Subject: New 160 A feeder breaker for our distribution panels

We build distribution panels and need a three-pole moulded case circuit breaker, 160 A, for 415 V feeders at 50 Hz. It must meet IEC 60947-2 with 800 V insulation, 8 kV impulse and 35 kA ultimate breaking capacity. It has to carry 168 A indefinitely, trip on a lasting 208 A, and trip at once near 1,600 A. It sits upright indoors at up to 40 °C and may give off at most 45 W.

The space is 120 mm wide, 185 mm high and 110 mm deep, handle included. The panel has four M4 holes on 35 x 126 mm. Our cables and bars come at 35 mm pitch, 23 mm off the panel. Their M8 lugs are up to 25 mm wide, reach 12.5 mm beyond the bolt and are tightened to 11 N m.

Electricians work it by hand from the front with no more than 100 N. They must be able to read on, off and tripped. A slow hand must not give slow closing, and a fault must open the breaker even if someone holds the handle on. It must never rest at off with welded contacts. Maintenance staff need to test the trip without electrical equipment. We also want room for two later accessories of 22 x 28 x 14 mm, fitted without uncovering live parts. The front must be finger-safe; we add our own terminal shrouds.

We expect 200,000 a year. This is a mid-priced product in a competitive market, so cost counts in every piece.

Our works is a moulding and press shop. Its moulds must open straight, without side slides. The only skilled adjustment we can staff is setting the overload trip on each breaker.

## Design

**What the ratings ask for**

- 8 kV impulse needs 8 mm of clearance, and 800 V needs 12.5 mm of creepage, between poles and to the panel.
- A heating element gives only (208/168)² = 1.5 times as much heat at the current that must trip as at the one that must hold. Each pole therefore needs its own adjustment.
- At 35 kA the contacts must part before any latch has moved.
- The handle is sized for 120 N, above the 100 N allowed for working it.

**1. One mechanism, inside the centre pole**

A separate bay for the mechanism would add its 36 mm room and a 3.5 mm wall to the 107 mm case. That makes 146.5 mm, against 120 allowed. So the mechanism straddles the centre pole and turns all three arms through one BMC crossbar. The centre room is 36 mm wide and the outer ones 27 mm. The base's partitions are 3.5 mm thick at the seam.

The frame is live at the centre pole's potential. Handle, crossbar, trip bar and button are therefore plastic. The frame screws enter from the back, their heads 8.2 mm inside it, under a polyester film.

**2. Contacts that throw themselves open**

A straight line strap would give no opposing current beside the arm. I fold the strap back under the fixed tip, so its current runs against the arm's and repels it. The arm can swing 21° against its spring while the crossbar stands still. That opens about 10 mm between the nearest tip edges. When the mechanism opens the crossbar by 24°, the gap is 15.7 mm.

The contact spring is compressed 5.6 mm at 6.4 N/mm, which is 36 N. It acts 16 mm behind the pivot and the tip sits 30.5 mm ahead, so the tip gets about 19 N, or an estimated 16.5 N once the pins' play is taken up.

Eight nickel-plated steel plates per pole split the arc. A runner leads it under them. Gas leaves at the line end through about 240 mm² of slots in a fibre baffle. The chamber walls rise 8 mm past the case seam to shield the joint and the mechanism.

**3. Conductors**

- Line strap: 18 x 3 mm copper, 160/54 = 3.0 A/mm², rising to 3.8 beside its screw.
- Arm: 5 mm copper, about 4 A/mm² at its narrowest sections.
- Two 25 mm² bare braids per arm: 80/25 = 3.2 A/mm². They are welded, because solder would wick into the strands and stiffen them.
- Terminals: an 8 mm thick nut is trapped under each pad. At 11 N m the bolt clamps with 11/(0.2 x 0.008) = 6.9 kN.

**4. A spring toggle between hand and contacts**

To switch, the handle only moves one end of two main springs. When their line crosses the upper link's pivot, the greased toggle snaps straight, whatever the speed of the hand; dry, it could stall. The upper links hang on a latched cradle. On a trip the cradle flies up, and the links' horns strike a fixed stay that folds the toggle even with the handle held. If a tip welds, the knee stays on the line side of the lever's pivot and the springs return the handle to on.

The window allows the handle 27.7° from on to reset. On and tripped are 8.8° apart, about 10 mm at the tip, so marks beside the window help to tell them apart.

**5. Overload and short-circuit release**

Sending the current through the bimetal itself would load its 12 x 1.2 mm section with 11 A/mm². A separate 12 x 3 mm nickel silver heater carries 4.4. It has about 0.28 mΩ, so it gives 160² x 0.00028 = 7 W at full load and 12 W at 208 A.

The bimetal's screw pushes a paddle of the trip bar. A steel yoke round the heater pulls in an armature that strikes the same paddle at an estimated 1,500 A. The bracket carrying the armature is stainless steel, so the flux has to cross the pole gaps.

The hardened catch overlaps the latch by 0.8 mm at 9.4 mm radius, so about 5° of the trip bar frees it. The latching faces slope 15°, so that the cradle throws the latch aside. The front button gives the bar up to 2.5 mm of push at 15 mm radius, about 9°, which is enough to trip it.

**6. A case for straight-opening moulds**

Base and middle cover meet at a seam 48 mm from the panel. Walls have 0.6° of draft. Slim bevels at the terminal mouths and side notches let the mould halves shut on each other at 3°, so no slides are needed. The crossbar's pin holes are drilled. The accessory pockets have closed floors and lie under a separately removable face cover.

**Making, at 200,000 a year**

- Compression-moulded BMC: base, middle cover, crossbar, contact supports. Thick places are cored.
- Injection moulding: PC face cover and button, glass-filled PA6 handle, glass-filled PBT trip bar over its catch.
- Press tools: straps, arms, heaters, bimetals, frame, lever, links, magnet parts and arc plates. The bent straps have inner radii of one thickness.
- Blanked, case-hardened and ground on the latching face: cradle, latch, catch.
- Cold-headed: stays, link rivet and lever studs, with soft tails for riveting, and the knee pin.
- Pressed and sintered: contact tips. Die-cut: fibre and film.
- Blanked and tapped: terminal nuts. Cut from tube or wire: sleeves, arm pins and armature pins. Coiled: springs.
- Bought: screws, washers, dowels, clips, standard rivets and braid by the metre.

**Assembly**

1. Braze tips and runners, and heaters to load straps. Weld the braids in a jig while there is room for electrodes, then add bimetal, yoke, bracket and armature.
2. Rivet up the frame with linkage and latch. Grease it, hook on the springs and lever, and fit the trip bar.
3. Seat the contact springs in the crossbar and pin the first arm. Thread the centre arm into the mechanism, bring up the crossbar and pin the other two.
4. Lay nuts, line straps and arc chutes in the base.
5. Lower in the switch with its releases, screw it down and stick on the film. Calibrate while the screws are open to a key.
6. Fit the middle cover with its button, the face cover and the terminal bolts.

**Check against the brief**

| Target | Verdict |
|---|---|
| 120 x 185 x 110 mm | Met: 107 x 165 x 98, at the handle's highest point |
| Panel holes, pitch, pad height | Met: 35 x 126, 35 and 23 mm |
| Lugs 25 wide, 12.5 beyond bolt | Met: 25.5 and 12.9 mm at the pad |
| 11 N m at the terminals | To be tested |
| Accessory rooms | Met: at least 24.6 x 31.6 x 16 mm |
| On, off and tripped readable | To be tested: where it leaves the cover, the handle at rest stands nearest the mark that applies |
| Finger-safe front | Met: the handle's skirt covers the window at both ends of travel, by about 1 mm at the tighter one; the terminals rely on your shrouds |
| At most 100 N at the handle | To be tested; estimate 70 N with the present springs |
| At most 45 W | To be tested; rated limit 39 W |
| Hold 168 A, trip at 208 A and near 1,600 A | To be tested after calibration |
| IEC 60947-2: 35 kA, 8 kV, 800 V insulation, 40 °C | To be tested; the 8 mm and 12.5 mm paths have first to be measured on the model |
| Closing speed whatever the hand's | Missed: once the grease dries, the contacts could stall half closed |
| Opening with handle held, welded tips | Provided by the linkage while it is greased; to be tested. Not shown with dry pivots, which need the stronger springs below |
| Mechanical trip test | Met: front button |
| No slides, one skilled adjustment | Met |
| Cost | Not costed; piece and tool costs have to be worked out before release |

**Weak spots I accept, except the braids and tips**

- The braids bend tightly and pass some neighbours by about half a millimetre. Their life and heating stay open until the endurance test; if strands chafe or break, the arch must be reshaped or its neighbours cut back.
- Local current density reaches about 4 A/mm² in the arm and strap.
- The handle's swing is short.
- Silver tin oxide tips may erode too fast at 35 kA; a tungsten-silver grade is the fallback, and the breaking test must settle the choice before release.
- The breaker weighs 1.9 kg.

**Another I don't accept**

The springs give an estimated 1.2 times the closing torque needed, and only when greased; once the grease dries, the contacts could stall half closed and overheat. Before release, the main springs must be made strong enough, and shown by test, to close them dry within the 100 N allowed at the handle, and to open them dry on a trip even if the handle is held. Still to be worked out are the pull that dry pivots need both ways, and a wire and coil that give it in the room there is. The estimated 70 N at the handle leaves about 100/70 = 1.4 times the present pull, and latch, button, bimetals and armatures must still trip the breaker under it. The model still has the present, weaker springs.

design.py (build123d, millimetres) builds the pieces and their assembly, and ends with product, the parts list, where each made piece names the folder of its shop programs. Its other words: bodies: what moves as one, the first standing still; joins: how the copies of a body hold; joints: a tree, each at 0 in the pose drawn; stops: copies that meet at the end of a range; loops: pins that close a linkage; followers: pushed along until they touch; springs: their two ends; order: each copy with the way it comes from, and how far; show: about six seconds of the product at work; stands: false if it is held, hung or bolted down; mounted: what a wall, door or bench holds; pushed: stays until it is moved on; yearly: how many are made in a year; spec: the ratings, loads, sizes and flows of such a product; tools: tool points with their payload; harnesses: wires and cables with their ends, holds and runs, cut to length. Part 1 of 2:

FILE: design.py
"""Three-pole 160 A moulded case circuit breaker, standing tripped."""
from cmath import phase, rect
from math import acos, asin, cos, degrees, radians, tan

from build123d import *

# The breaker's own axes: x across the poles, y toward the line end, z out from the panel.
# Points of the mechanism are y + z j, and its angles turn about x.

# Case
WIDTH, LENGTH, PITCH = 107, 165, 35
SEAM, DECK, FACE, SURROUND_TOP, DEPTH = 48, 66, 79, 82, 98  # depths
DRAFT, SHUT_OFF, WALL, PLAY, DECK_R = 0.6, 3, 2, 0.2, 0.5
FLOOR, CEILING, SUMP = 4, 63.5, 2.5
CENTRE_ROOM, SIDE_ROOM, ARC_ROOM, CHANNEL, ARM_SLOT = 36, 27, 20.4, 18.8, 7  # widths
ROOM_FROM, ROOM_TO, ARC_FROM, ARC_TO, ARC_TOP, ARC_WALL = -50, 27.5, 29.3, 57.8, 56, 2
POCKET_Y, POCKET_W, STEP_Y, STEP_Z = 63, 20.8, 67, 56
LUG_Y, LUG_W = 59.3, 26  # for lugs and bars 25 wide that end 12.5 beyond the bolt
MOUNT_Y, MOUNT_HOLE, MOUNT_WELL, MOUNT_SEAT = 63, 5, 8.8, 54  # M4 panel screws on 35 x 126
SCREW_SEAT, FACE_SEAT, PILOT, CLEAR, COUNTERSINK = 62, 75.5, 2.6, 3.3, 6.3  # for tapping screws ST2.9
FACE_L, SURROUND, WINDOW, WINDOW_Y = 104, (26.5, 54), (16.5, 31.5), 6.5
PANEL, PANEL_AT, MARK_X, MARK_ON, MARK_TRIPPED, MARK_OFF = (32.5, 38.5), (33.5, 8), 11, 16.5, 9, 0.5
FACE_SCREW_AT, SIDE_SCREW_AT, END_SCREW_Y = (44.5, 42.5), (50, 55), 72
SIDE_LUG, SIDE_LUG_TOP, SIDE_SLOT_Y = (1.6, 18), 59, 24
ACCESSORY, ACCESSORY_Y = (25, 32), 5
LAPS = ((13.3, 28), (-21.7, 12.6), (-46, 20))  # ribs across the seam between poles: middle and length
BUTTON, BUTTON_D, BUTTON_H, STEM_D, COLLAR_D, COLLAR_T, BUTTON_STROKE = (-46.5, -17), 5.6, 4, 3, 6.8, 1.2, 3.5
BUTTON_SEAT, CLIP_SEAT, STEM_END, CLIP_GROOVE, CLIP_T = 61, 56, 50.6, 2.3, 0.6  # for an E-clip DIN 6799
GATE_X = COLLAR_D / 2 - 0.5  # a flat on the button's collar keeps the gate's vestige off its guide
FOOT_Z, FOOT_SEAT, COVER_SCREW_L, STRAP_SCREW_L, FILM, FILM_T = 13, 11, 22, 16, (38, 72), 0.25

# Current path
STRAP_T, STRAP_W, HEATER_W, HEATER_TOP, PAD_W, PAD_Z = 3, 18, 12, 35, 21, 23  # inside the case
PAD_FROM, PAD_END, NOSE_W, NOSE_L = 65, 82, 14.5, 4
PAD_ROOM, NUT_GAP = PAD_W + 1.1, NOSE_W + 3
BOLT_Y, BOLT_HOLE = 72.5, 8.4  # for cable lugs M8
NUT_T, NUT_IN, NUT_OUT, WASHER_T, SPRING_WASHER_T = 8, 7.5, 9, 1.6, 2
STRAP_SCREW_Y, DROP_Y, FOLD_Y, LOOP_Z, LINE_END, LOAD_END = 61.3, 51, 31.5, 8, 47.5, -29
TIP_Y, TIP_T, FIXED_Z, ARM_T, ARM_HALF = 40.5, 1.5, 24, 5, 6.2
PLATES, PLATE_T, PLATE_Z, PLATE_PITCH, PLATE_W = 8, 1.2, 4.6, 3.1, 15.6
CHUTE_Y, CHUTE_L, CHEEK_T, FIBRE_T, FIBRE_W, BAFFLE_T = 30, 25.2, 1.5, 1, 19.7, 2
TABS, TAB_W, TAB_HOLE = (4.6, 9.9, 15.3, 20.6), 2.7, 3

# Braids: one on each side of each arm, of bare annealed copper in strands of 0.07, with compacted ends
AMPS, BRAID_MM2, BRAID_D, BRAID_L = 160, 25, 7, 39  # a pole's current; a braid's section, diameter and free length
ARM_WELD, ARM_WELD_X = -11.8 + 3.3j, 5.3  # from the arm's pivot, and as near it as the lower links allow
BRAID_RISE, BRAID_SPLAY = 3, 8  # degrees at which it leaves the arm: off the contact spring, and off the tail
HEATER_WELD_Y = LOAD_END - BRAID_D / 2
TROUGH_W, TROUGH_END, TROUGH_R = ARM_T + 2 * BRAID_D + 1.4, 12.5, 6  # the crossbar's room for tail, welds and braids
TUB_W, TUB_END, TUB_DEPTH = 24.6, 14.5, 12  # the crossbar round each trough

# Mechanism; its pivots and latching faces are greased with molybdenum disulphide
SHEET, CRADLE_T, PIN, AXLE, SLEEVE, FIT, PRESS = 1.5, 2, 3, 4, 6, 0.15, 0.04
FRAME_X, LEVER_X, UPPER_X, LOWER_X, SPRING_X = 14, 15.7, 1.1, 2.7, 8.8  # inner faces; spring centres
FOOT_X, FOOT_Y, FOOT_L, FOOT_END, FOOT_R, FOOT_COLLAR, PEDESTAL_L, WAVE_T = 8, (-23.5, 22.5), 9, 4.3, 4, 1.3, 10.4, 0.4
BAR_AT, LEVER_AT, CRADLE_AT, LATCH_AT, KICKER_AT = -8 + 20j, 0.5 + 35j, 18 + 50j, -18.5 + 33j, 16.8 + 58j
CRANK, UPPER, LOWER, NOSE_R, KNEE_GROOVE, LEVER_PIN_L = 18, 21.5, 15.2, 33, (2.5, 1.5), 35
LINK_EYE, STOP_EYE = -15 + 6j, -35 + 7.5j  # from the cradle's pivot
SPRING_EYE, RESET_EYE, BRIDGE_Z, BRIDGE_W = -1.5 + 33.5j, -10.7 + 23.5j, 39, 12  # from the lever's
HOOK, HOOK_R, TOOTH, LEDGE, LATCH_SEAT = 5.5 + 14j, 0.5, -4 + 14.7j, -5.7 + 16j, -3 + 22j  # from the latch's
HOOK_SLOPE = 15  # degrees of the latching faces, so that the cradle throws the latch aside even when dry
SKIRT_R, SKIRT_W, SKIRT_L, SKIRT_Z = 45, 22, 54.5, 34.5
ON, TRIPPED, RESET = -20.8, -12, 6.9  # degrees of the lever
OPEN, THROW, OVERTHROW, LOCKED = 24, 16, 1.5, 12  # degrees: crossbar, cradle twice, upper link
WIPE, BLOW = 6.5, 21  # degrees of the arm: overtravel, and how much further a short circuit throws it
OVERLATCH = 3.3  # degrees that the latch swings on at reset, to let the catch by
JOURNAL, BEAM, HOLDER_W, HOLDER_NOSE, HOLDER_HEEL, KNURL_L, CONTACT_SEAT = 12, 14, 16, 6, 9, 2.5, 2 - 14.8j
CENTRE_BEAM = 34.5  # only the centre beam locates the crossbar between the partitions
TAIL_SEAT, TAIL_END, TAIL_R = -16, -26, 2  # from the arm's pivot

# Trip unit
TRIP_AT, TRIP_JOURNAL, TRIP_SEAT, RIB_H = -32 + SEAM * 1j, 4, 7j, 3.7
CATCH_T, CATCH_W, CATCH_FROM, CATCH_TO = 1, 8, -1, 9.4
BIMETAL_T, BIMETAL_W, BIMETAL_FROM, BIMETAL_TO, ROOT_RIVET, ROOT_AT = 1.2, 12, 11.5, 62.5, 2, (3, 16)
ADJUST_Z, ADJUST_L, ADJUST_GAP, ADJUST_COLLAR, PIP_Z, PIP_H = 58.5, 20, 0.25, 1, 22, 0.7
YOKE_T, YOKE_X, YOKE_R, BRACKET_T, BRACKET_X, RIVET_Y = 4, 8.5, 2, 1, 7, -40
ARMATURE_T, ARMATURE_AT, ARMATURE_OFF, PULL_IN = 2.5, -45 + 40j, 5.5, 10

# Springs: outside diameter, wire, active coils, free length
MAIN_COIL = (9, 1.8, 12, 31.5)  # 40 N of initial tension, hooks wound down to 3.6 inside; pulls 120 N when on, 180 at most
CONTACT_COIL = (10.5, 1.2, 4, 20.4)  # 16.5 N between the tips and 2.3 of overtravel, with the pivots' play taken up
ARMATURE_COIL = (5, 0.45, 6.5, 15.5)  # holds the armature open up to about 1500 A
LATCH_COIL, BUTTON_COIL = (5, 0.4, 5, 13), (5, 0.5, 9, 17)


def turned(point, angle):
    return point * rect(1, radians(angle))


def heading(way):
    return degrees(phase(way))


def meet(a, reach_a, b, reach_b):
    """The point at these distances from a and b, to the left of the way from a to b."""
    span = abs(b - a)
    return a + rect(reach_a, phase(b - a) + acos((reach_a**2 + span**2 - reach_b**2) / (2 * reach_a * span)))


def yz(point):
    return point.real, point.imag


def four(x, y):
    return [(i * x, j * y) for j in (1, -1) for i in (-1, 1)]


def two(x, y):
    return [(-x, y), (x, y)]


def poles(*ys):
    return [(x, y) for y in ys for x in POLES]


POLES = (-PITCH, 0, PITCH)
PARTITION_T = PITCH - (CENTRE_ROOM + SIDE_ROOM) / 2
PARTITION_X = (CENTRE_ROOM + PARTITION_T) / 2
MOUNTS, FACE_SCREWS = four(PITCH / 2, MOUNT_Y), four(*FACE_SCREW_AT)
SIDE_SCREWS, END_SCREWS = four(*SIDE_SCREW_AT), four(PITCH / 2, END_SCREW_Y)
FEET = [place for y in FOOT_Y for place in two(FOOT_X, y)]
STRAP_SCREWS = poles(STRAP_SCREW_Y, -STRAP_SCREW_Y)
COLLAR_Z = FACE + PLAY - BUTTON_H - COLLAR_T
HEATER_Z = FLOOR + BRACKET_T
BIMETAL_Y, YOKE_Y = STRAP_T / 2 - DROP_Y, -DROP_Y - (STRAP_T + YOKE_T) / 2
BIMETAL_AT, WARP = complex(BIMETAL_Y, ROOT_AT[1] + ROOT_RIVET), 3.4  # where it bends, and its degrees when hottest
PLATE_LEVELS, CHEEK_X = [PLATE_Z + k * PLATE_PITCH for k in range(PLATES)], (PLATE_W + CHEEK_T) / 2

# The linkage as it stands tripped. The lever's reset pin drives the cradle under the latch, which the catch props.
# The main springs pull the knee toward the lever's other pin, and throw it over as their line crosses the link rivet.
# Welded tips keep the knee on the line side of the lever's pivot, so the springs pull the handle back to on.
# On a trip the upper links' horns ride on the kicker, which folds the toggle even if the handle is held.
CRANK_AT, LANDING_AT = BAR_AT + turned(CRANK, OPEN), BAR_AT + turned(complex(CRANK, BEAM / 2), OPEN)
LINK_AT, STOP_AT = (CRADLE_AT + turned(eye, -THROW) for eye in (LINK_EYE, STOP_EYE))
KNEE_AT = meet(CRANK_AT, LOWER, LINK_AT, UPPER)
ANCHOR_AT, RESET_AT = (LEVER_AT + turned(eye, TRIPPED) for eye in (SPRING_EYE, RESET_EYE))
STAYS = (CRADLE_AT, LATCH_AT, STOP_AT, KICKER_AT)
LATCH_BACK = heading((meet(LATCH_AT, abs(HOOK), CRADLE_AT, NOSE_R + HOOK_R) - LATCH_AT) / HOOK)
LEDGE_WAY = LATCH_AT + turned(LEDGE, LATCH_BACK) - TRIP_AT
TRIP_BACK = heading(LEDGE_WAY) - degrees(asin((CATCH_T / 2 + HOOK_R) / abs(LEDGE_WAY)))
PULL = rect(1, phase(ANCHOR_AT - KNEE_AT))
MAIN_ENDS = KNEE_AT - PULL * KNEE_GROOVE[0] / 2, ANCHOR_AT + PULL * PIN / 2
CONTACT_ENDS = BAR_AT + turned(CONTACT_SEAT, OPEN), CRANK_AT + turned(TAIL_SEAT, OPEN - WIPE)
# One spring returns both latch and trip bar
LATCH_ENDS = TRIP_AT + turned(TRIP_SEAT + 0.35, TRIP_BACK), LATCH_AT + turned(LATCH_SEAT - 0.5, LATCH_BACK)
ARMATURE_ENDS = complex(BIMETAL_Y + BIMETAL_T, PIP_Z), complex(ARMATURE_AT.real + ARMATURE_OFF, PIP_Z)
BUTTON_ENDS = complex(BUTTON[1], BUTTON_SEAT), complex(BUTTON[1], COLLAR_Z)


def link_angle(cradle):
    """The upper link's angle on the cradle while the contacts are open."""
    pivot = CRADLE_AT + turned(LINK_EYE, cradle)
    return heading(pivot - meet(CRANK_AT, LOWER, pivot, UPPER)) - 90 - cradle


def mirrored(half):
    """The corners of a symmetric outline from those of its right half."""
    return half + [(-x, y, r) for x, y, r in reversed(half)]


def ramp():
    """The face of the cradle on which the reset pin runs, from tripped to reset."""
    start, middle, end = (turned(LEVER_AT + turned(RESET_EYE, TRIPPED + share * (RESET - TRIPPED)) - CRADLE_AT,
                                 THROW - share * (THROW + OVERTHROW)) for share in (0, 0.5, 1))
    corner = 2 * middle - (start + end) / 2
    under = rect(PIN / 2, phase(end - start)) * 1j
    return [(*yz(point + under), r) for point, r in ((1.7 * start - 0.7 * corner, 2), (corner, 12), (1.4 * end - 0.4 * corner, 0.8))]


def pole_face(z):
    """Where the pulled-in armature lies on the yoke, z from its pivot."""
    return yz(ARMATURE_AT + turned(complex(ARMATURE_OFF, z), -PULL_IN))


def hook_face(y, origin=LATCH_AT):
    """The point of the latching faces that lies y from the latch's pivot, seen from origin."""
    z = HOOK.imag - HOOK_R / cos(radians(HOOK_SLOPE)) + (y - HOOK.real) * tan(radians(HOOK_SLOPE))
    return yz(LATCH_AT + complex(y, z) - origin)


# Outlines of the stampings: corners with their radii
PAD = [(PAD_W / 2, PAD_END - NOSE_L, 1), (NOSE_W / 2, PAD_END - NOSE_L, 2), (NOSE_W / 2, PAD_END, 0.5)]
NUT = mirrored([(PAD_W / 2, -NUT_IN, 2.5), (PAD_W / 2, NUT_OUT - NOSE_L, 2.5), (NOSE_W / 2 - 1, NUT_OUT, 2.5)])
NOSE = [(*yz(turned(NOSE_R - 0.6j, 188)), 0.4), (*yz(turned(NOSE_R / cos(radians(10)), 198)), NOSE_R),
        (*yz(turned(NOSE_R + 1.7j, 208)), 1)]  # an arc on which the tripped latch rides
CRADLE = [(4.5, -4.5, 4), (4.5, 4.5, 4), (-5, 4.5, 5), (-12.7, 10.2, 4.1), (-19.2, 10.2, 4), (-19.2, 0.6, 2), *ramp(),
          (-33.5, 5.5, 1), (-36.2, 5.5, 1), (-36.2, 2, 1), (-29, 1, 1.5), (*hook_face(7.5, CRADLE_AT), 0.5), *NOSE,
          (-25.8, -17, 1), (-25.8, -8, 4), (-13, -4.5, 5)]
LATCH = [(-4.5, -4.5, 4), (4.5, -4.5, 4), (4.5, 3, 4), (2.8, 9, 4), (*hook_face(2.8), 0.5), (*hook_face(6), HOOK_R),
         (6, 14.5, HOOK_R), (-1, 16.8, 1), (-1, 25.5, 0.9), (-3, 25.5, 0.5), (-3, 23.5, 0), (-4.8, 23, 0.6), (-4.8, 21.2, 0.6),
         (-3, 20.5, 0), (-3, 18.5, 0.5), (-6.2, 17.5, 0.5), (-6.2, 15.5, HOOK_R), (-4, 15.5, 0), (*yz(TOOTH), 0),
         (-0.8, 14.7, 0.5), (-0.8, 11, 2), (-4.5, 4, 4)]
LOBE = turned(-LINK_EYE, -LOCKED).real - SLEEVE / 2  # meets the cradle's sleeve just past straight
UPPER_LINK = [(-3.8, 3.8, 3.7), (-3.8, -UPPER - 3.8, 3.7), (2.5, -UPPER - 3.8, 3.7), (LOBE, -11.5, 2), (LOBE, -6.5, 2),
              (13, -2.9, 1.2), (6.2, 3.8, 3.7)]
LOWER_LINK = mirrored([(4.4, -4.4, 4), (4.4, 2, 4), (2.2, 4.4, 2), (2.2, LOWER - 3.8, 2), (3.8, LOWER - 1.8, 3.7),
                       (3.8, LOWER + 3.8, 3.7)])  # waisted to clear the braids' welds
FORK = (AXLE + PLAY) / 2  # the main springs keep the lever's forks on their studs
LEVER = [(-BRIDGE_W / 2, 32.5, 2), (-14.5, 26, 3.5), (-14.5, 21, 3.5), (-5.5, 6, 5), (-5.5, -4, 1.5), (-FORK, -4, 1), (-FORK, FORK, 2.05),
         (FORK, FORK, 2.05), (FORK, -4, 1), (5.5, -4, 1.5), (4.3, 30.5, 2), (BRIDGE_W / 2, 33.5, 2)]
BAR_HOOK = [(*yz(TRIP_AT + point), r) for point, r in (  # the trip bar's bearing; latch and spring press the journal into it
    (9 + 2j, 2), (-2 + 2j, 1.99), (-2 - 0.85j, 2), (-1 - 1.85j, 0.5), (-2.5 - 3.5j, 1), (-6.5 - 3.5j, 2), (-6.5 + 7j, 4), (10.5 + 9j, 2))]
SIDE_PLATE = [(FOOT_Y[0] - FOOT_L / 2, 26, 3), (-23, 42, 5), *BAR_HOOK, (-21, 62, 5), (-16, 71, 3.5), (-9.7, 71, 3.7),
              (-9.7, 64.3, 3), (-15, 60.5, 2), (-15, 54.5, 2.5), (12.6, 54.5, 2), (12.6, 62.2, 4), (22.5, 62.2, 4), (22.5, 28, 3),
              (FOOT_Y[1] + FOOT_L / 2, 21, 3)]
FRAME_ARCH = [(FOOT_Y[1] - FOOT_L / 2, 30.5, 4), (-12, 30.5, 4), (FOOT_Y[0] + FOOT_L / 2, 24, 4)]
YOKE = [(*pole_face(-32.5), 0), (*pole_face(-20), 0)]
BACK_STOP = ARMATURE_AT.real + ARMATURE_OFF + ARMATURE_T
BRACKET = [(-50, 44, 3.9), (-42, 44, 3.9), (-42, 39, 3), (-45.5, 14, 3), (-45.5, 8, 0.5), (BACK_STOP, 8, 0.5),
           (BACK_STOP, 15, 0.8), (BACK_STOP + 2.5, 15, 0.8)]  # ends short of the braids
ARMATURE_FOOT = [(YOKE_X, -29, 1.2), (YOKE_X, -33, 1.2), (YOKE_X + YOKE_T, -33, 1.2), (YOKE_X + YOKE_T, -13, 1.2),
                 (4, -13, 1.2)]
ARMATURE_TAIL, EAR_X, EAR_R = [(4, 16, 1.2)], BRACKET_X + BRACKET_T + 0.3, 4.2
ARC_NOTCH = [(0.8, 19, 0.8), (3.5, 15.5, 2), (4, 3, 2), (5, 0, 0.8)]
RUNNER = mirrored([(4.2, 4.2, 0.6), (4.2, -3, 0.6), (7.4, -3, 0.6), (7.4, 13.5, 2)])  # from the fixed tip's middle
INSULATOR = mirrored([(FIBRE_W / 2, LINE_END + PLAY, 1), (FIBRE_W / 2, CHUTE_Y + CHUTE_L, 1)])
CHEEK = mirrored([(CHUTE_L / 2, 0, 0.5), (CHUTE_L / 2, ARC_TOP - FIXED_Z, 0.5)])
CHEEK_HOLES = [((y - CHUTE_L / 2, z), TAB_HOLE) for k, z in enumerate(PLATE_LEVELS) for y in TABS[k % 2::2]]
BAFFLE = mirrored([(FIBRE_W / 2, 0, 1), (ARC_ROOM / 2 - 0.05, ARC_TOP - PAD_Z, 1)])
VENTS = [mirrored([(7, z - 2.2, 1), (7, z + 2.2, 1)]) for z in (5.3 + 7.45 * k for k in range(4))]
BACK_FILM = mirrored([(FILM[0] / 2, -FILM[1] / 2, 3), (FILM[0] / 2, FILM[1] / 2, 3)])
CUT = Mode.SUBTRACT


def slab(places, w, l, z0, z1, r=0, mode=Mode.ADD):
    """Blocks of w x l at z0 that narrow by the draft toward z1."""
    plane = Plane((0, 0, z0), (1, 0, 0), (0, 0, z1 - z0))
    with BuildPart() as block:
        with BuildSketch(plane):
            RectangleRounded(w, l, r) if r else Rectangle(w, l)
        extrude(amount=abs(z1 - z0))
        draft(block.faces().filter_by(Plane.XY, reverse=True), plane, DRAFT)
    with Locations(*places):
        add(block.part, mode=mode)


def groove(places, w, l, z0, z1, r=0):
    """Cuts of w x l at z0 that widen by the draft toward z1."""
    more = abs(z1 - z0) * tan(radians(DRAFT))
    slab(places, w + 2 * more, l + 2 * more, z1, z0, r and r + more, CUT)


def mouths(places, angle, w, z0, z1):
    """Mouths of notches that are w wide at z0 and open toward +y, turned by the angle. A slim bevel, which runs out
    at z1, leans their edges so that the mould's halves shut on each other at SHUT_OFF"""
    inset, lean = (abs(z1 - z0) * tan(radians(slope)) for slope in (DRAFT, SHUT_OFF))
    with BuildPart() as wedge:
        for z, x, y, end in ((z0, w / 2 - inset + lean, 0, 6 + lean), (z1, w / 2 - inset, -inset, 6)):
            with BuildSketch(Plane.XY.offset(z)):
                Polygon((x - WALL, y - WALL), (x, y), (x, end), (-x, end), (-x, y), (WALL - x, y - WALL), align=None)
        loft(ruled=True)
    with Locations(*places):
        add(wedge.part, rotation=(0, 0, angle))


def post(places, d, z0, z1, mode=Mode.ADD, slope=DRAFT):
    """Round bosses or cored holes, d across at z0."""
    d1 = d - 2 * abs(z1 - z0) * tan(radians(slope))
    with Locations(*[(x, y, (z0 + z1) / 2) for x, y in places]):
        Cone(*((d / 2, d1 / 2) if z1 > z0 else (d1 / 2, d / 2)), abs(z1 - z0), mode=mode)


def plate(corners, t, holes=(), plane=Plane.YZ, mode=Mode.ADD):
    """An outline with rounded corners and (centre, diameter) holes, t thick about the plane."""
    with BuildSketch(plane.offset(-t / 2)) as sketch:
        Polygon(*[corner[:2] for corner in corners], align=None)
        for x, y, r in corners:
            if r:
                fillet(sketch.vertices().sort_by_distance((x, y, 0))[0], r)
        for centre, d in holes:
            with Locations(centre):
                Circle(d / 2, mode=CUT)
    extrude(sketch.sketch, t, dir=plane.z_dir, mode=mode)


def bent(middle, t, width, plane, r=None):
    """Strip along a middle line, bent to an inner radius of r, or else one thickness."""
    with BuildSketch(plane) as sketch:
        with BuildLine():
            FilletPolyline(*middle, radius=(r or t) + t / 2)
        trace(line_width=t)
    extrude(sketch.sketch, width / 2, both=True)


def cross(points, d, length=WIDTH, x=0, mode=CUT):
    """Holes or journals along x."""
    with Locations(*[(x, *yz(point)) for point in points]):
        Cylinder(d / 2, length, rotation=(0, 90, 0), mode=mode)


def stepped(*steps, bore=0):
    """A round piece from (diameter, from, to) steps along z."""
    with BuildPart() as piece:
        for d, z0, z1 in steps:
            with Locations((0, 0, (z0 + z1) / 2)):
                Cylinder(d / 2, z1 - z0)
        if bore:
            Hole(bore / 2)
    return piece.part


# ---- Case

def end_grooves(z):
    """The grooves that base and middle cover share, from the seam to z."""
    groove(four(PITCH / 2, LENGTH / 2 - 3.8), 4.2, 4, SEAM, z, 1.8)  # keyholes for phase barriers
    groove(four(PITCH / 2, LENGTH / 2), 2.4, 6, SEAM, z)
    groove(four(WIDTH / 2, LENGTH / 2 - 3.7), 3.4, 2.4, SEAM, z, 1.1)  # grooves for terminal shrouds
    groove(four(WIDTH / 2, LENGTH / 2), 2, 7, SEAM, z)


def chambers(z):
    middle, length = (ROOM_FROM + ROOM_TO) / 2, ROOM_TO - ROOM_FROM
    slab([(0, middle)], CENTRE_ROOM, length, SEAM, z, 1)
    slab(two(PITCH, middle), SIDE_ROOM, length, SEAM, z, 1)


def terminal_rooms(w, y, z, r):
    for way in (1, -1):
        slab(*run(w, way * y, way * (LENGTH / 2 + 4)), SEAM, z, r)


def terminal_mouths(*steps):
    for w, z in steps:
        mouths(poles(LENGTH / 2), 0, w, SEAM, z)
        mouths(poles(-LENGTH / 2), 180, w, SEAM, z)


def run(w, y0, y1):
    """Places, width and length of a block in each pole, from y0 to y1."""
    return poles((y0 + y1) / 2), w, abs(y1 - y0)


def base_rooms():
    under = PAD_Z - STRAP_T
    with BuildPart() as rooms:
        chambers(FLOOR)
        slab(*run(HOLDER_W + 2, -16, 4), FLOOR, SUMP, 1)  # under the contact springs
        slab(*run(ARC_ROOM, ARC_FROM, ARC_TO), SEAM, PAD_Z)
        slab(*run(ARM_SLOT, ROOM_TO - 2, ARC_FROM + 2), SEAM, under)
        slab(*run(CHANNEL + 0.6, ARC_FROM, DROP_Y + 2.2), SEAM, LOOP_Z)  # beds of the straps
        slab(*run(CHANNEL + 0.6, DROP_Y, DROP_Y + 5), SEAM, under - 3.5)
        slab(*run(CHANNEL, DROP_Y, BOLT_Y), SEAM, under)
        slab(*run(PAD_ROOM, -DROP_Y, -BOLT_Y), SEAM, under)
        terminal_rooms(LUG_W, LUG_Y, PAD_Z, 0.5)
        slab(poles(BOLT_Y, -BOLT_Y), PAD_ROOM, 2 * NUT_IN + 1.2, SEAM, under - NUT_T, 0.8)  # lips at its corners trap the nut
        terminal_rooms(PAD_ROOM, BOLT_Y, under - NUT_T / 2, 0)
        terminal_rooms(NUT_GAP, BOLT_Y, under - NUT_T, 0)
        terminal_mouths((LUG_W, PAD_Z), (PAD_ROOM, under - NUT_T / 2), (NUT_GAP, under - NUT_T))
        post(poles(BOLT_Y, -BOLT_Y), 10, under - NUT_T, FLOOR)
        slab(poles(YOKE_Y + 7), 2 * (YOKE_X + YOKE_T) + 1.6, 19.6, SEAM, FLOOR, 7)
        slab(poles(YOKE_Y), HEATER_W, YOKE_T + 3.6, SEAM, ROOT_AT[1] - 2.5, 1)
        post(poles(RIVET_Y), 6.4, FLOOR, FLOOR - 2)
        post(STRAP_SCREWS, PILOT, under, PAD_Z - STRAP_SCREW_L - 1)
        post(SIDE_SCREWS + END_SCREWS, PILOT, SEAM, SCREW_SEAT - COVER_SCREW_L - 1)
        slab([(0, BAR_AT.real)], 2 * PITCH, JOURNAL + 1.4, SEAM, BAR_AT.imag)  # saddles
        cross([BAR_AT], JOURNAL + 0.3, 1.5 * PITCH, mode=Mode.ADD)
        cross([TRIP_AT], TRIP_JOURNAL + 0.3, 2 * PITCH, mode=Mode.ADD)
        slab([(0, FOOT_Y[1])], CENTRE_ROOM + 1, PEDESTAL_L, FLOOR, FOOT_Z, mode=CUT)  # under the frame's feet
        slab(two(FOOT_X + 4, FOOT_Y[0]), PEDESTAL_L + 8, PEDESTAL_L, FLOOR, FOOT_Z, 5, CUT)  # parted and rounded for the braids
    return rooms.part


def make_base():
    with BuildPart() as base:
        slab([(0, 0)], WIDTH, LENGTH, SEAM, 0)
        end_grooves(0)
        add(base_rooms(), mode=CUT)
        with BuildPart():  # the arc chambers' walls rise past the seam, and shield it and the mechanism
            slab(*run(ARC_ROOM + 2 * ARC_WALL, ROOM_TO, LUG_Y), SEAM, ARC_TOP)
            for w, y0, y1 in ((ARC_ROOM, ARC_FROM, ARC_TO), (ARM_SLOT, 0, TIP_Y), (CHANNEL, TIP_Y, BOLT_Y)):
                groove(*run(w, y0, y1), SEAM, ARC_TOP)
            slab(two(7.5, (ROOM_TO + ARC_FROM) / 2), 7.4, ARC_FROM - ROOM_TO - PLAY, ARC_TOP, DECK)
        for y, length in LAPS:
            slab(two(PARTITION_X + 0.85, y), 1.6, length, SEAM, SEAM + 2.5)
        slab(two((WIDTH - SIDE_LUG[0]) / 2, 0), *SIDE_LUG, SEAM, SIDE_LUG_TOP)
        post(MOUNTS, MOUNT_WELL - 0.6, SEAM, MOUNT_SEAT)  # collars take the panel screws across the seam
        for z in (0, MOUNT_SEAT):
            post(MOUNTS, MOUNT_HOLE, SEAM, z, CUT, -DRAFT)
        post(FEET, 7.6, 0, FOOT_SEAT, CUT)  # wells for the live frame screws, shut by the back insulator
        post(FEET, 3.4, FOOT_SEAT, FOOT_Z, CUT)
        slab([(0, 0)], FILM[0] + 1, FILM[1] + 1, 0, FILM_T + 0.1, 3.5, CUT)
        slab(two(PITCH / 2, 47), 6, 18, 0, SEAM - 12, 2, CUT)  # coring
        slab(poles(LENGTH / 2, -LENGTH / 2), PAD_W, 1.8, 0, 10.5, mode=CUT)  # panels under the terminals
    return base.part


def arch(width, radius, z, top=DEPTH, length=LENGTH):
    """The vault over the handle's skirt."""
    with BuildPart() as vault:
        slab([(0, LEVER_AT.real)], width, length, z, top)
        cross([LEVER_AT], 2 * radius, mode=Mode.INTERSECT)
    return vault.part


def cover_rooms():
    with BuildPart() as rooms:
        chambers(CEILING)
        slab(*run(ARC_ROOM + 2 * ARC_WALL + 0.3, ROOM_TO - 2, LUG_Y + PLAY), SEAM, ARC_TOP + PLAY)
        slab(*run(CHANNEL - 0.6, ARC_TO, POCKET_Y), ARC_TOP + PLAY, SEAM, mode=CUT)  # lintels behind the baffles
        slab(*run(CHANNEL, TIP_Y, STEP_Y - 1), SEAM, ARC_TOP - 3)  # vents
        slab(*run(PLATE_W - 1, ARC_FROM + 2, ARC_TO - 3), SEAM, CEILING, 1)
        slab(*run(CHANNEL, ROOM_FROM + 2, WALL - POCKET_Y), SEAM, CEILING)
        slab(two(PITCH, ACCESSORY_Y), SIDE_ROOM + 2, ACCESSORY[1] + 5, CEILING, SEAM, mode=CUT)  # backs of the accessory pockets
        slab([(BUTTON[0] - 1, BUTTON[1] + 1)], 11, 11, CEILING, CLIP_SEAT, 4, CUT)
        post([BUTTON], 6.7, SEAM, CLIP_SEAT)
        add(arch(CENTRE_ROOM, SKIRT_R + 0.3, SEAM, FACE - WALL - 1.7, 48))
        add(arch(SKIRT_W + 1.2, SKIRT_R + 0.3, ARC_TOP))
        terminal_rooms(POCKET_W, POCKET_Y, DECK, 2.5)
        terminal_rooms(LUG_W, STEP_Y, STEP_Z, 1)
        slab(two(WIDTH / 2, 0), 2 * (SIDE_LUG[0] + 0.1), SIDE_LUG[1] + 2 * PLAY, SEAM, SIDE_LUG_TOP + PLAY)
    return rooms.part


def cover_mouths():
    with BuildPart() as wedges:
        terminal_mouths((LUG_W, STEP_Z), (POCKET_W, DECK - DECK_R))
        for side in (1, -1):
            mouths([(side * WIDTH / 2, 0)], -90 * side, SIDE_LUG[1] + 2 * PLAY, SEAM, SIDE_LUG_TOP + PLAY)
    return wedges.part


def make_middle_cover():
    with BuildPart() as cover:
        slab([(0, 0)], WIDTH, LENGTH, SEAM, DECK)
        slab(four(PITCH / 2, MOUNT_Y + 10.3), 9.4, 30, DECK, SCREW_SEAT, 4.6, CUT)
        floors = cover.edges().filter_by_position(Axis.Z, SCREW_SEAT - 0.01, SCREW_SEAT + 0.01)
        fillet(floors.filter_by_position(Axis.Y, -PAD_END, PAD_END), 1.5)
        slab(four(SIDE_SCREW_AT[0] + 5, SIDE_SCREW_AT[1]), 17.4, 7.4, DECK, SCREW_SEAT, 3.6, CUT)
        add(cover_rooms(), mode=CUT)
        fillet(cover.faces().sort_by(Axis.Z)[-1].outer_wire().edges(), DECK_R)
        add(cover_mouths(), mode=CUT)
        end_grooves(DECK)
        with BuildPart():  # the tower over the mechanism
            slab([(0, 0)], CENTRE_ROOM + 2 * WALL, SURROUND[1] + 2, DECK, FACE - WALL - PLAY, 2)
            add(arch(SKIRT_W + 4, SKIRT_R + 1.9, DECK))
            slab([(0, 0)], *SURROUND, FACE - WALL - PLAY, SURROUND_TOP, 4.5)
            fillet(edges().group_by(Axis.Z)[-1], 0.8)
            slab([(0, WINDOW_Y)], *WINDOW, SURROUND_TOP, DECK, 1.5, CUT)
            chamfer(faces().sort_by(Axis.Z)[-1].inner_wires()[0].edges(), 0.9)
            add(cover_rooms(), mode=CUT)
        with BuildSketch(Plane((MARK_X, 0, SURROUND_TOP))):  # the marks that the handle is read by
            with Locations((0, MARK_ON)):
                Rectangle(0.7, 3.5)
            with Locations((0, MARK_TRIPPED)):
                Rectangle(2.2, 0.7)
            with Locations((0, MARK_OFF)):
                Circle(1.1)
                Circle(0.5, mode=CUT)
        extrude(amount=-0.3, mode=CUT)
        slab(*run(LUG_W - 0.5, WALL - POCKET_Y, -POCKET_Y), SEAM, PAD_Z + 8)  # tongues shut the load end down to the lugs
        slab(two(PARTITION_X, BAR_AT.real), PARTITION_T, JOURNAL + 0.9, SEAM, BAR_AT.imag + 3)  # caps on the crossbar
        cross([BAR_AT], JOURNAL + 0.3)
        with BuildPart():  # ribs on which the opening crossbar lands
            slab(two(PITCH, LANDING_AT.real), SIDE_ROOM - 1, 5, SEAM, BAR_AT.imag)
            split(bisect_by=Plane((0, *yz(LANDING_AT)), z_dir=(0, *yz(turned(1j, OPEN)))))
        cross([TRIP_AT], TRIP_JOURNAL + 0.3, 2 * PITCH)
        for y, length in LAPS:
            slab(two(PARTITION_X + 0.95, y), 2.2, length + 0.5, SEAM, SEAM + 2.8, mode=CUT)
        slab(four(WIDTH / 2, SIDE_SLOT_Y), 2.4, 2, DECK, SEAM + 6, mode=CUT)
        slab(two(PITCH + 1.5, ACCESSORY_Y), *ACCESSORY, DECK, SEAM + WALL, 1.5, CUT)  # accessory pockets
        post(MOUNTS, MOUNT_WELL, DECK, SEAM, CUT)
        post(SIDE_SCREWS + END_SCREWS, CLEAR + 0.2, SCREW_SEAT, SEAM, CUT)
        post(FACE_SCREWS, 7.5, DECK, FACE_SEAT - WALL)
        post(FACE_SCREWS, PILOT, FACE_SEAT - WALL, DECK - 0.8, CUT)
        slab([(BUTTON[0] + 0.8, BUTTON[1])], 11, 11, DECK, COLLAR_Z + COLLAR_T + 0.5, 4)  # guides the button's collar
        post([BUTTON], COLLAR_D + 0.35, FACE - WALL, COLLAR_Z - BUTTON_STROKE, CUT)
        post([BUTTON], 5.8, FACE, BUTTON_SEAT, CUT)
        post([BUTTON], STEM_D + 0.35, BUTTON_SEAT, CLIP_SEAT, CUT)
    return cover.part


def face_body(inset):
    with BuildPart() as body:
        slab([(0, 0)], WIDTH - 2 * inset, FACE_L - 2 * inset, DECK, FACE - inset)
        fillet(body.edges().group_by(Axis.Z)[-1].filter_by(Axis.X), 7 - inset)
        sides = body.faces().sort_by(Axis.X)
        fillet([e for e in sides[0].edges() + sides[-1].edges() if e.center().Z > DECK + 1], 3 - inset)
    return body.part


def face_room():
    with BuildPart() as room:
        add(face_body(WALL))
        post(FACE_SCREWS, 13, FACE, FACE_SEAT - WALL, CUT, 12)
        slab(four(PITCH, FACE_L / 2), 10, 6, DECK, DECK + 1)  # pry slots
    return room.part


def make_face_cover():
    with BuildPart() as cover:
        add(face_body(0))
        add(face_room(), mode=CUT)
        post(FACE_SCREWS, 8, FACE, FACE_SEAT, CUT)
        post(FACE_SCREWS, 9, FACE, FACE - 0.6, CUT, 45)
        post(FACE_SCREWS, CLEAR + 0.1, FACE_SEAT, DECK, CUT)
        slab([(0, 0)], SURROUND[0] + 1, SURROUND[1] + 1, FACE, DECK, 5, CUT)
        post([BUTTON], BUTTON_D + 0.6, FACE, DECK, CUT)
        with BuildSketch(Plane.XY.offset(FACE)):
            with Locations(*two(*PANEL_AT)):
                RectangleRounded(*PANEL, 2.5)
        extrude(amount=-0.4, taper=50, mode=CUT)  # rating panels
    return cover.part


def make_handle():
    top = DEPTH - LEVER_AT.imag
    with BuildPart() as handle:
        with BuildSketch(Plane.XY.offset(SKIRT_R - 1)):
            RectangleRounded(15.4, 8.6, 2)
        with BuildSketch(Plane.XY.offset(top + 1)):
            RectangleRounded(14.8, 6.4, 2)
        loft()
        with Locations((0, 0, top - 20)):
            Cylinder(20, 20, rotation=(90, 0, 0), mode=Mode.INTERSECT)  # the crowned tip
        fillet(handle.faces().sort_by(Axis.Z)[-1].edges(), 0.7)
        slab([(0, 0)], 5, 4.4, top, top - 0.4, 0.5, CUT)
        with BuildPart():  # the skirt
            add(Pos(0, *yz(-LEVER_AT)) * arch(SKIRT_W, SKIRT_R, LEVER_AT.imag + SKIRT_Z, length=SKIRT_L))
            cross([0], 2 * (SKIRT_R - WALL))
        fillet(handle.faces().filter_by(lambda face: face.inner_wires()).sort_by(Axis.Z)[0].inner_wires()[0].edges(), 0.3)
        slab(two(8.5, 0), 3.6, BRIDGE_W + 2, SKIRT_R - 1.2, BRIDGE_Z)  # the seat on the lever
        slab([(0, y * (BRIDGE_W / 2 + 1.15)) for y in (-1, 1)], SKIRT_W - 0.8, WALL, SKIRT_R - 1.2, BRIDGE_Z - SHEET)
        post([(0, 0)], 6.2, SKIRT_R - 1.2, BRIDGE_Z)
        post([(0, 0)], PILOT, BRIDGE_Z, top - 3, CUT)
        slab(two(4.6, 0), 2.4, 3.2, BRIDGE_Z, top - 3, 0.8, CUT)  # coring
    return handle.part


def make_trip_button():
    """Lies along y, with its origin under the collar; the stem ends 1 short of the latched trip bar"""
    clip = CLIP_SEAT - CLIP_T - COLLAR_Z
    with BuildPart() as button:
        add(stepped((BUTTON_D, 0, COLLAR_T + BUTTON_H), (COLLAR_D, 0, COLLAR_T), (STEM_D, clip + CLIP_T + 0.05, 0),
                    (CLIP_GROOVE, clip, 0), (STEM_D, STEM_END - COLLAR_Z, clip)), rotation=(-90, 0, 0))
        fillet(button.edges().sort_by(Axis.Y)[-1], 0.5)
        fillet(button.edges().sort_by(Axis.Y)[0], 1)
        split(bisect_by=Plane.YZ.offset(GATE_X), keep=Keep.BOTTOM)
    return button.part


def make_back_insulator():
    """Self-adhesive film"""
    return flat(BACK_FILM, FILM_T, plane=Plane.XY)


# ---- Current path

LINE_PATH = [(PAD_END, PAD_Z - STRAP_T / 2), (DROP_Y, PAD_Z - STRAP_T / 2), (DROP_Y, LOOP_Z + STRAP_T / 2),
             (FOLD_Y, LOOP_Z + STRAP_T / 2), (FOLD_Y, FIXED_Z - STRAP_T / 2), (LINE_END, FIXED_Z - STRAP_T / 2)]
LOAD_PATH = [LINE_PATH[0], (DROP_Y + STRAP_T, PAD_Z - STRAP_T / 2), (DROP_Y + STRAP_T, HEATER_TOP)]


def strap_outline(width, end):
    neck = [(width / 2, PAD_FROM, 0.5), (PAD_W / 2, PAD_FROM, 0.5)] if width < PAD_W else []
    return mirrored([(width / 2, end, 0), *neck, *PAD])


def strap(path, width):
    with BuildPart() as piece:
        bent(path, STRAP_T, PITCH, Plane.YZ)
        plate(strap_outline(width, 0), DEPTH, [((0, BOLT_Y), BOLT_HOLE)], Plane.XY, Mode.INTERSECT)
        with Locations((0, STRAP_SCREW_Y, PAD_Z)):
            CounterSinkHole(CLEAR / 2, COUNTERSINK / 2, counter_sink_angle=90)
    return piece.part


def make_line_strap():
    return strap(LINE_PATH, STRAP_W)


def make_load_strap():
    return strap(LOAD_PATH, PAD_W)


def root_holes():
    """For the two rivets through bimetal, heater and yoke."""
    with Locations(*[(x, -DROP_Y, z) for x, z in two(*ROOT_AT)]):
        Cylinder((ROOT_RIVET + 0.1) / 2, PITCH, rotation=(90, 0, 0), mode=CUT)


def make_heater():
    """Resistance alloy: 0.28 milliohm between strap and braid, 7 W at 160 A, hottest at the bimetal's root"""
    z = HEATER_Z + STRAP_T / 2
    with BuildPart() as heater:
        bent([(-DROP_Y, HEATER_TOP), (-DROP_Y, z), (LOAD_END, z)], STRAP_T, HEATER_W, Plane.YZ)
        root_holes()
        with Locations((0, RIVET_Y, z)):
            Hole((PIN + 0.1) / 2)
    return heater.part


def make_contact_support():
    """Fills the line strap's loop under the fixed tip; lies with the breaker's y and z as its x and y"""
    y0, y1, z0, z1 = FOLD_Y + STRAP_T / 2 + PLAY, DROP_Y - STRAP_T / 2 - PLAY, LOOP_Z + STRAP_T, FIXED_Z - STRAP_T
    with BuildPart() as block:
        with BuildSketch():
            Polygon((y0, z0 + 2), (y0 + STRAP_T, z0), (y1 - STRAP_T, z0), (y1, z0 + 2), (y1, PAD_Z), (LINE_END + PLAY, PAD_Z),
                    (LINE_END + PLAY, z1), (y0 + STRAP_T, z1), (y0, z1 - 2), align=None)
        extrude(amount=STRAP_W / 2, taper=DRAFT)
        post([((y0 + y1) / 2 + y, (z0 + z1) / 2) for y in (-3.5, 3.5)], 4, STRAP_W / 2, 1, CUT)  # coring
        mirror(about=Plane.XY)
    return block.part


def flat(corners, t, holes=(), plane=Plane.YZ):
    with BuildPart() as piece:
        plate(corners, t, holes, plane)
    return piece.part


def make_terminal_nut():
    return flat(NUT, NUT_T, [((0, 0), 8)], Plane.XY)


def make_fixed_tip():
    return flat(mirrored([(4, -4, 0.5), (4, 4, 0.5)]), TIP_T, plane=Plane.XY)


def make_moving_tip():
    return flat(mirrored([(ARM_T / 2, -3.5, 0.5), (ARM_T / 2, 3.5, 0.5)]), TIP_T, plane=Plane.XY)


ARM_TIP = complex(TIP_Y, FIXED_Z + 2 * TIP_T) - BAR_AT - CRANK
SPRING_PIP = [(TAIL_SEAT + y, z, r) for y, z, r in ((-3, 0, 0.5), (-2.4, -1.8, 1), (2.2, -1.8, 1), (3, 0.4, 0.5))]
ARM = [(TAIL_END, 0, TAIL_R), *SPRING_PIP, (-10, 0.65, 1), (-3, -ARM_HALF, 5), (8, -ARM_HALF, 3), (22, ARM_TIP.imag, 5), (ARM_TIP.real + 4, ARM_TIP.imag, 0.5),
       (ARM_TIP.real + 4, 16.5, 2.5), (23, 16.5, 6), (13, 10, 6), (7, ARM_HALF, 3), (-4, ARM_HALF, 3), (-11, 7.3, 3),
       (-14, 9, 3), (TAIL_END, 7.5, 3.5)]


def make_moving_arm():
    return flat(ARM, ARM_T, [((0, 0), AXLE + FIT)])


def knurled_pin(d, half):
    """Knurled at the end that goes in last; the knurl is drawn at half its height"""
    return stepped((d, -half, half), (d + 0.1, half - KNURL_L, half))


def make_arm_pin():
    return knurled_pin(AXLE, HOLDER_W / 2)


def make_crossbar(drilled=True):
    nose = CRANK + HOLDER_NOSE
    keel = CONTACT_SEAT.imag - 1.6
    with BuildPart() as bar:
        for z, tub, low in ((BEAM / 2, BEAM / 2, BEAM / 2), (-BEAM / 2, -TUB_DEPTH, keel)):
            slab([(0, 0)], CENTRE_BEAM, BEAM, 0, z)
            slab(*run(TUB_W, -HOLDER_HEEL, TUB_END), 0, tub)
            slab(*run(HOLDER_W, -HOLDER_HEEL, nose), 0, low)
        plate([(-14, keel + 4, 0), (-5, keel, 0), (8, keel, 0), (nose - 4, -12, 0), (nose + 1, -7.8, 0), (nose + 1, -20, 0),
               (-14, -20, 0)], WIDTH, mode=CUT)  # clears the base as it turns
        cross([0], JOURNAL, 1.5 * PITCH, mode=Mode.ADD)
        add(crossbar_slots(), mode=CUT)
        if drilled:
            cross([CRANK], AXLE)
    return bar.part


def crossbar_slots():
    floor = -ARM_HALF / cos(radians(WIPE)) - HOLDER_NOSE * tan(radians(WIPE))  # its front edge stops the open arm
    landing = turned(complex(TAIL_END + TAIL_R, TAIL_R), BLOW).imag - TAIL_R
    for_arm, for_links, out = ARM_T + 0.7, 2 * (LOWER_X + SHEET) + 0.7, BEAM / 2 * tan(radians(DRAFT))
    with BuildPart() as slots:
        slab(poles(7), for_arm, 38, BEAM / 2, floor)
        slab([(0, CRANK)], for_links, 19, BEAM / 2, floor)
        slab(*run(TROUGH_W, -20, TROUGH_END), BEAM / 2, landing, TROUGH_R)  # takes the braids and stops the blown arm
        post(poles(CONTACT_SEAT.real), CONTACT_COIL[0] + 1.1, BEAM / 2, CONTACT_SEAT.imag)
        mouths(poles(-HOLDER_HEEL - out), 180, TROUGH_W, BEAM / 2, landing)
        for x, w in zip(POLES, (for_arm, for_links, for_arm)):
            mouths([(x, CRANK + HOLDER_NOSE + out)], 0, w, BEAM / 2, floor)
    return slots.part


def arc_outline(proud, spread=0):
    """An arc plate whose tabs stand proud of the cheeks; staking spreads their ends.
    Every other plate is turned over, which staggers the holes in the cheeks."""
    x, out = PLATE_W / 2, PLATE_W / 2 + CHEEK_T
    side = [(x, TAB_W / 2), *([(out, TAB_W / 2), (out, TAB_W / 2 + spread)] if spread else []), (out + proud, TAB_W / 2 + spread)]
    left, right = ([*ARC_NOTCH, (x, 0, 0.8), *[(u, y + way * v, 0) for y in tabs for way in (-1, 1) for u, v in side[::-way]],
                    (x, CHUTE_L - 0.5, 0.8)] for tabs in (TABS[::2], TABS[1::2]))
    return right + [(-u, v, r) for u, v, r in reversed(left)]


ARC_BLANK = arc_outline(0.65)


def make_arc_plate(blank=False):
    return flat(ARC_BLANK if blank else arc_outline(0.5, 0.4), PLATE_T, plane=Plane.XY)

def make_arc_runner():
    """Leads the arc's root from the fixed tip in under the plates"""
    return flat(RUNNER, PLATE_T, plane=Plane.XY)


def make_chute_cheek():
    return flat(CHEEK, CHEEK_T, CHEEK_HOLES, Plane.XY)


def make_strap_insulator():
    return flat(INSULATOR, FIBRE_T, plane=Plane.XY)


def make_vent_baffle():
    with BuildPart() as baffle:
        plate(BAFFLE, BAFFLE_T, plane=Plane.XY)
        for vent in VENTS:
            plate(vent, BAFFLE_T, plane=Plane.XY, mode=CUT)
    return baffle.part


# ---- Mechanism

FRAME_HOLES = [(yz(point), PIN + 0.1) for point in (*STAYS, LEVER_AT)]
CRADLE_HOLES = [((0, 0), AXLE + FIT), (yz(LINK_EYE), AXLE + FIT)]
UPPER_HOLES = [((0, 0), PIN + 0.1), ((0, -UPPER), PIN + FIT)]
LOWER_HOLES = [((0, 0), AXLE + FIT), ((0, LOWER), PIN + FIT)]


def side_outline(z):
    """A side plate with its two round-ended legs running down to z."""
    return [(SIDE_PLATE[0][0], z, FOOT_R), *SIDE_PLATE, (SIDE_PLATE[-1][0], z, FOOT_R),
            (FRAME_ARCH[0][0], z, FOOT_R), *FRAME_ARCH, (FRAME_ARCH[-1][0], z, FOOT_R)]


def side_plate(side):
    x, z = side * (FRAME_X + SHEET / 2), FOOT_Z + SHEET / 2
    with BuildPart() as piece:
        bent([(side * FOOT_END, z), (x, z), (x, FACE)], SHEET, LENGTH, Plane.XZ)
        plate(side_outline(0), WIDTH, FRAME_HOLES, mode=Mode.INTERSECT)
        fillet(piece.edges().filter_by(Axis.Z).filter_by_position(Axis.X, -FOOT_X, FOOT_X), FOOT_R)  # no corner meets a braid
        with Locations(*[(side * FOOT_X, y, FOOT_Z + SHEET + FOOT_COLLAR / 2) for y in FOOT_Y]):
            Cylinder((3 + SHEET) / 2, FOOT_COLLAR)  # collars, tapped M3
            Hole(3 / 2)
    return piece.part


def make_left_side_plate():
    return side_plate(-1)


def make_right_side_plate():
    return side_plate(1)


def make_lever():
    x, z = LEVER_X + SHEET / 2, BRIDGE_Z - SHEET / 2
    with BuildPart() as lever:
        bent([(-x, -10), (-x, z), (x, z), (x, -10)], SHEET, LENGTH, Plane.XZ)
        plate([(LEVER[0][0], SKIRT_R, 0), *LEVER, (LEVER[-1][0], SKIRT_R, 0)], WIDTH, mode=Mode.INTERSECT)
        cross([SPRING_EYE, RESET_EYE], PIN - PRESS)
        Hole(CLEAR / 2)
    return lever.part


def make_cradle():
    return flat(CRADLE, CRADLE_T, CRADLE_HOLES)


def make_latch():
    return flat(LATCH, CRADLE_T, [((0, 0), AXLE + FIT)])


def make_upper_link():
    return flat(UPPER_LINK, SHEET, UPPER_HOLES)


def make_lower_link():
    return flat(LOWER_LINK, SHEET, LOWER_HOLES)


def tail(z, way, blank):
    """A rivet's end beyond z: plain as headed, upset once it is fitted."""
    d, length = (PIN, 1.2) if blank else (4.25, 0.6)
    return d, *sorted((z, z + way * length))


def make_stay(blank=False, shoulder=FRAME_X):
    out = shoulder + SHEET
    return stepped((AXLE, -shoulder, shoulder), (PIN, -out, out), tail(out, 1, blank), tail(-out, -1, blank))


def make_lever_stud(blank=False):
    return stepped((AXLE, 0, 2), (PIN, -SHEET, 0), tail(-SHEET, -1, blank))


def make_link_rivet(blank=False):
    return make_stay(blank, UPPER_X)


HOOK_SEATS = [(x - KNEE_GROOVE[1] / 2, x + KNEE_GROOVE[1] / 2) for x in (-SPRING_X, SPRING_X)]


def make_knee_pin(grooved=True):
    (a, b), (c, d) = HOOK_SEATS
    shank = [(KNEE_GROOVE[0], a, d), (PIN, -12, a), (PIN, b, c), (PIN, d, 12)] if grooved else [(PIN, -12, 12)]
    return stepped(*shank, (4.4, -UPPER_X, UPPER_X))


def make_sleeve():
    return stepped((SLEEVE, UPPER_X, FRAME_X), bore=AXLE + PLAY)


# ---- Trip unit

CATCH = mirrored([(CATCH_W / 2, CATCH_FROM, 0.3), (CATCH_W / 2, 0.5, 0.3), (CATCH_W / 2 - 1, 1, 0.5), (CATCH_W / 2 - 1, CATCH_TO, 0.5)])


def make_catch():
    return flat(CATCH, CATCH_T, plane=Plane.XY)


def make_trip_bar():
    """Lies with z toward the line end and y toward the panel."""
    with BuildPart() as bar:
        for z in (TRIP_JOURNAL / 2 + 0.1, -TRIP_JOURNAL / 2 - 0.1):
            slab([(0, 0)], 2 * (FRAME_X - PLAY), 7, 0, z)
            slab(two(PITCH, 0), SIDE_ROOM - 1, 7, 0, z)
        cross([0], TRIP_JOURNAL, 1.5 * PITCH, mode=Mode.ADD)
        slab(poles(-8), 12, 10, 0, -2, 1)  # paddles
        slab(poles(-8.5), 3, 8, -2, -RIB_H)  # struck by calibration screw and armature
        slab([(BUTTON[0] + 0.8, 0)], 4.4, 3.2, 2, BUTTON[1] - TRIP_AT.real + 3)  # pressed by the button
        for way in (1, -1):
            slab([(0, 0)], 2 * FRAME_X - 1, 3.2, 2 * way, 3 * way)  # ribs carry the latch's thrust to the side plates
        post([(0, -TRIP_SEAT.imag)], 3.4, 0, 1.8, slope=15)
        add(Rot(90, 0, 0) * make_catch(), mode=CUT)
    return bar.part


def pip(plane, t):
    """A half-sheared seat for a spring, on the face of a sheet."""
    add(plane * stepped((PIN, 0, PIP_H)))
    add(plane * stepped((PIN, -t, PIP_H - t)), mode=CUT)


BIMETAL = mirrored([(BIMETAL_W / 2, BIMETAL_FROM, 0.5), (BIMETAL_W / 2, PAD_Z, 0), (4.5, BIMETAL_TO, 1.5)])
BIMETAL_HOLES = [(place, ROOT_RIVET + 0.1) for place in two(*ROOT_AT)]


def make_bimetal():
    with BuildPart() as strip:
        plate(BIMETAL, BIMETAL_T, BIMETAL_HOLES, Plane.XY.offset(BIMETAL_T / 2))
        pip(Plane((0, PIP_Z, BIMETAL_T)), BIMETAL_T)
        with Locations((0, ADJUST_Z, BIMETAL_T)):
            Cylinder((3 + BIMETAL_T) / 2, 2 * ADJUST_COLLAR)  # collar, tapped M3
            Hole(3 / 2)
    return strip.part


def make_yoke():
    """A short U round the heater, so thick that its pull still rises with the current at 1600 A."""
    x = YOKE_X + YOKE_T / 2
    with BuildPart() as yoke:
        bent([(-x, 0), (-x, YOKE_Y), (x, YOKE_Y), (x, 0)], YOKE_T, DEPTH, Plane.XY, YOKE_R)
        plate([(-LENGTH, YOKE[0][1], 0), *YOKE, (-LENGTH, YOKE[-1][1], 0)], WIDTH, mode=Mode.INTERSECT)
        root_holes()
    return yoke.part


def make_armature_bracket():
    """Pivot and back stop of the armature; not magnetic, so that the flux crosses the pole gaps."""
    x, z = BRACKET_X + BRACKET_T / 2, FLOOR + BRACKET_T / 2
    with BuildPart() as bracket:
        bent([(-x, SEAM), (-x, z), (x, z), (x, SEAM)], BRACKET_T, LENGTH, Plane.XZ)
        plate([(BRACKET[0][0], 0, 0), *BRACKET, (BRACKET[-1][0], 0, 0)], WIDTH, [(yz(ARMATURE_AT), PIN + PLAY)], mode=Mode.INTERSECT)
        with Locations((0, RIVET_Y, z)):
            Hole((PIN + 0.1) / 2)
    return bracket.part


def armature_outline(reach, r=0):
    """The armature from the front, its ears running out to x = reach."""
    waist = ARMATURE_TAIL[0][0]
    return mirrored([*ARMATURE_FOOT, (waist, -EAR_R, 1.2), (reach, -EAR_R, r), (reach, EAR_R, r), (waist, EAR_R, 1.2), *ARMATURE_TAIL])


def make_armature():
    x, y = EAR_X + ARMATURE_T / 2, ARMATURE_OFF + ARMATURE_T / 2
    with BuildPart() as armature:
        bent([(-x, -EAR_R), (-x, y), (x, y), (x, -EAR_R)], ARMATURE_T, 2 * EAR_R, Plane.XY)
        fillet(armature.edges().filter_by(Axis.X).group_by(Axis.Y)[0], EAR_R - PLAY)  # keeps 8 from the cover screws
        plate(armature_outline(EAR_X - ARMATURE_T), ARMATURE_T, plane=Plane.XZ.offset(-y))
        cross([0], PIN)
        pip(Plane((0, ARMATURE_OFF, PIP_Z - ARMATURE_AT.imag), z_dir=(0, -1, 0)), ARMATURE_T)
    return armature.part


def make_armature_pin():
    return knurled_pin(PIN, EAR_X + ARMATURE_T)


def make_spring(coil, ends):
    """The room that a coil and its hooks take"""
    return stepped((coil[0], 0, abs(ends[1] - ends[0])), bore=coil[0] - 2 * coil[1])
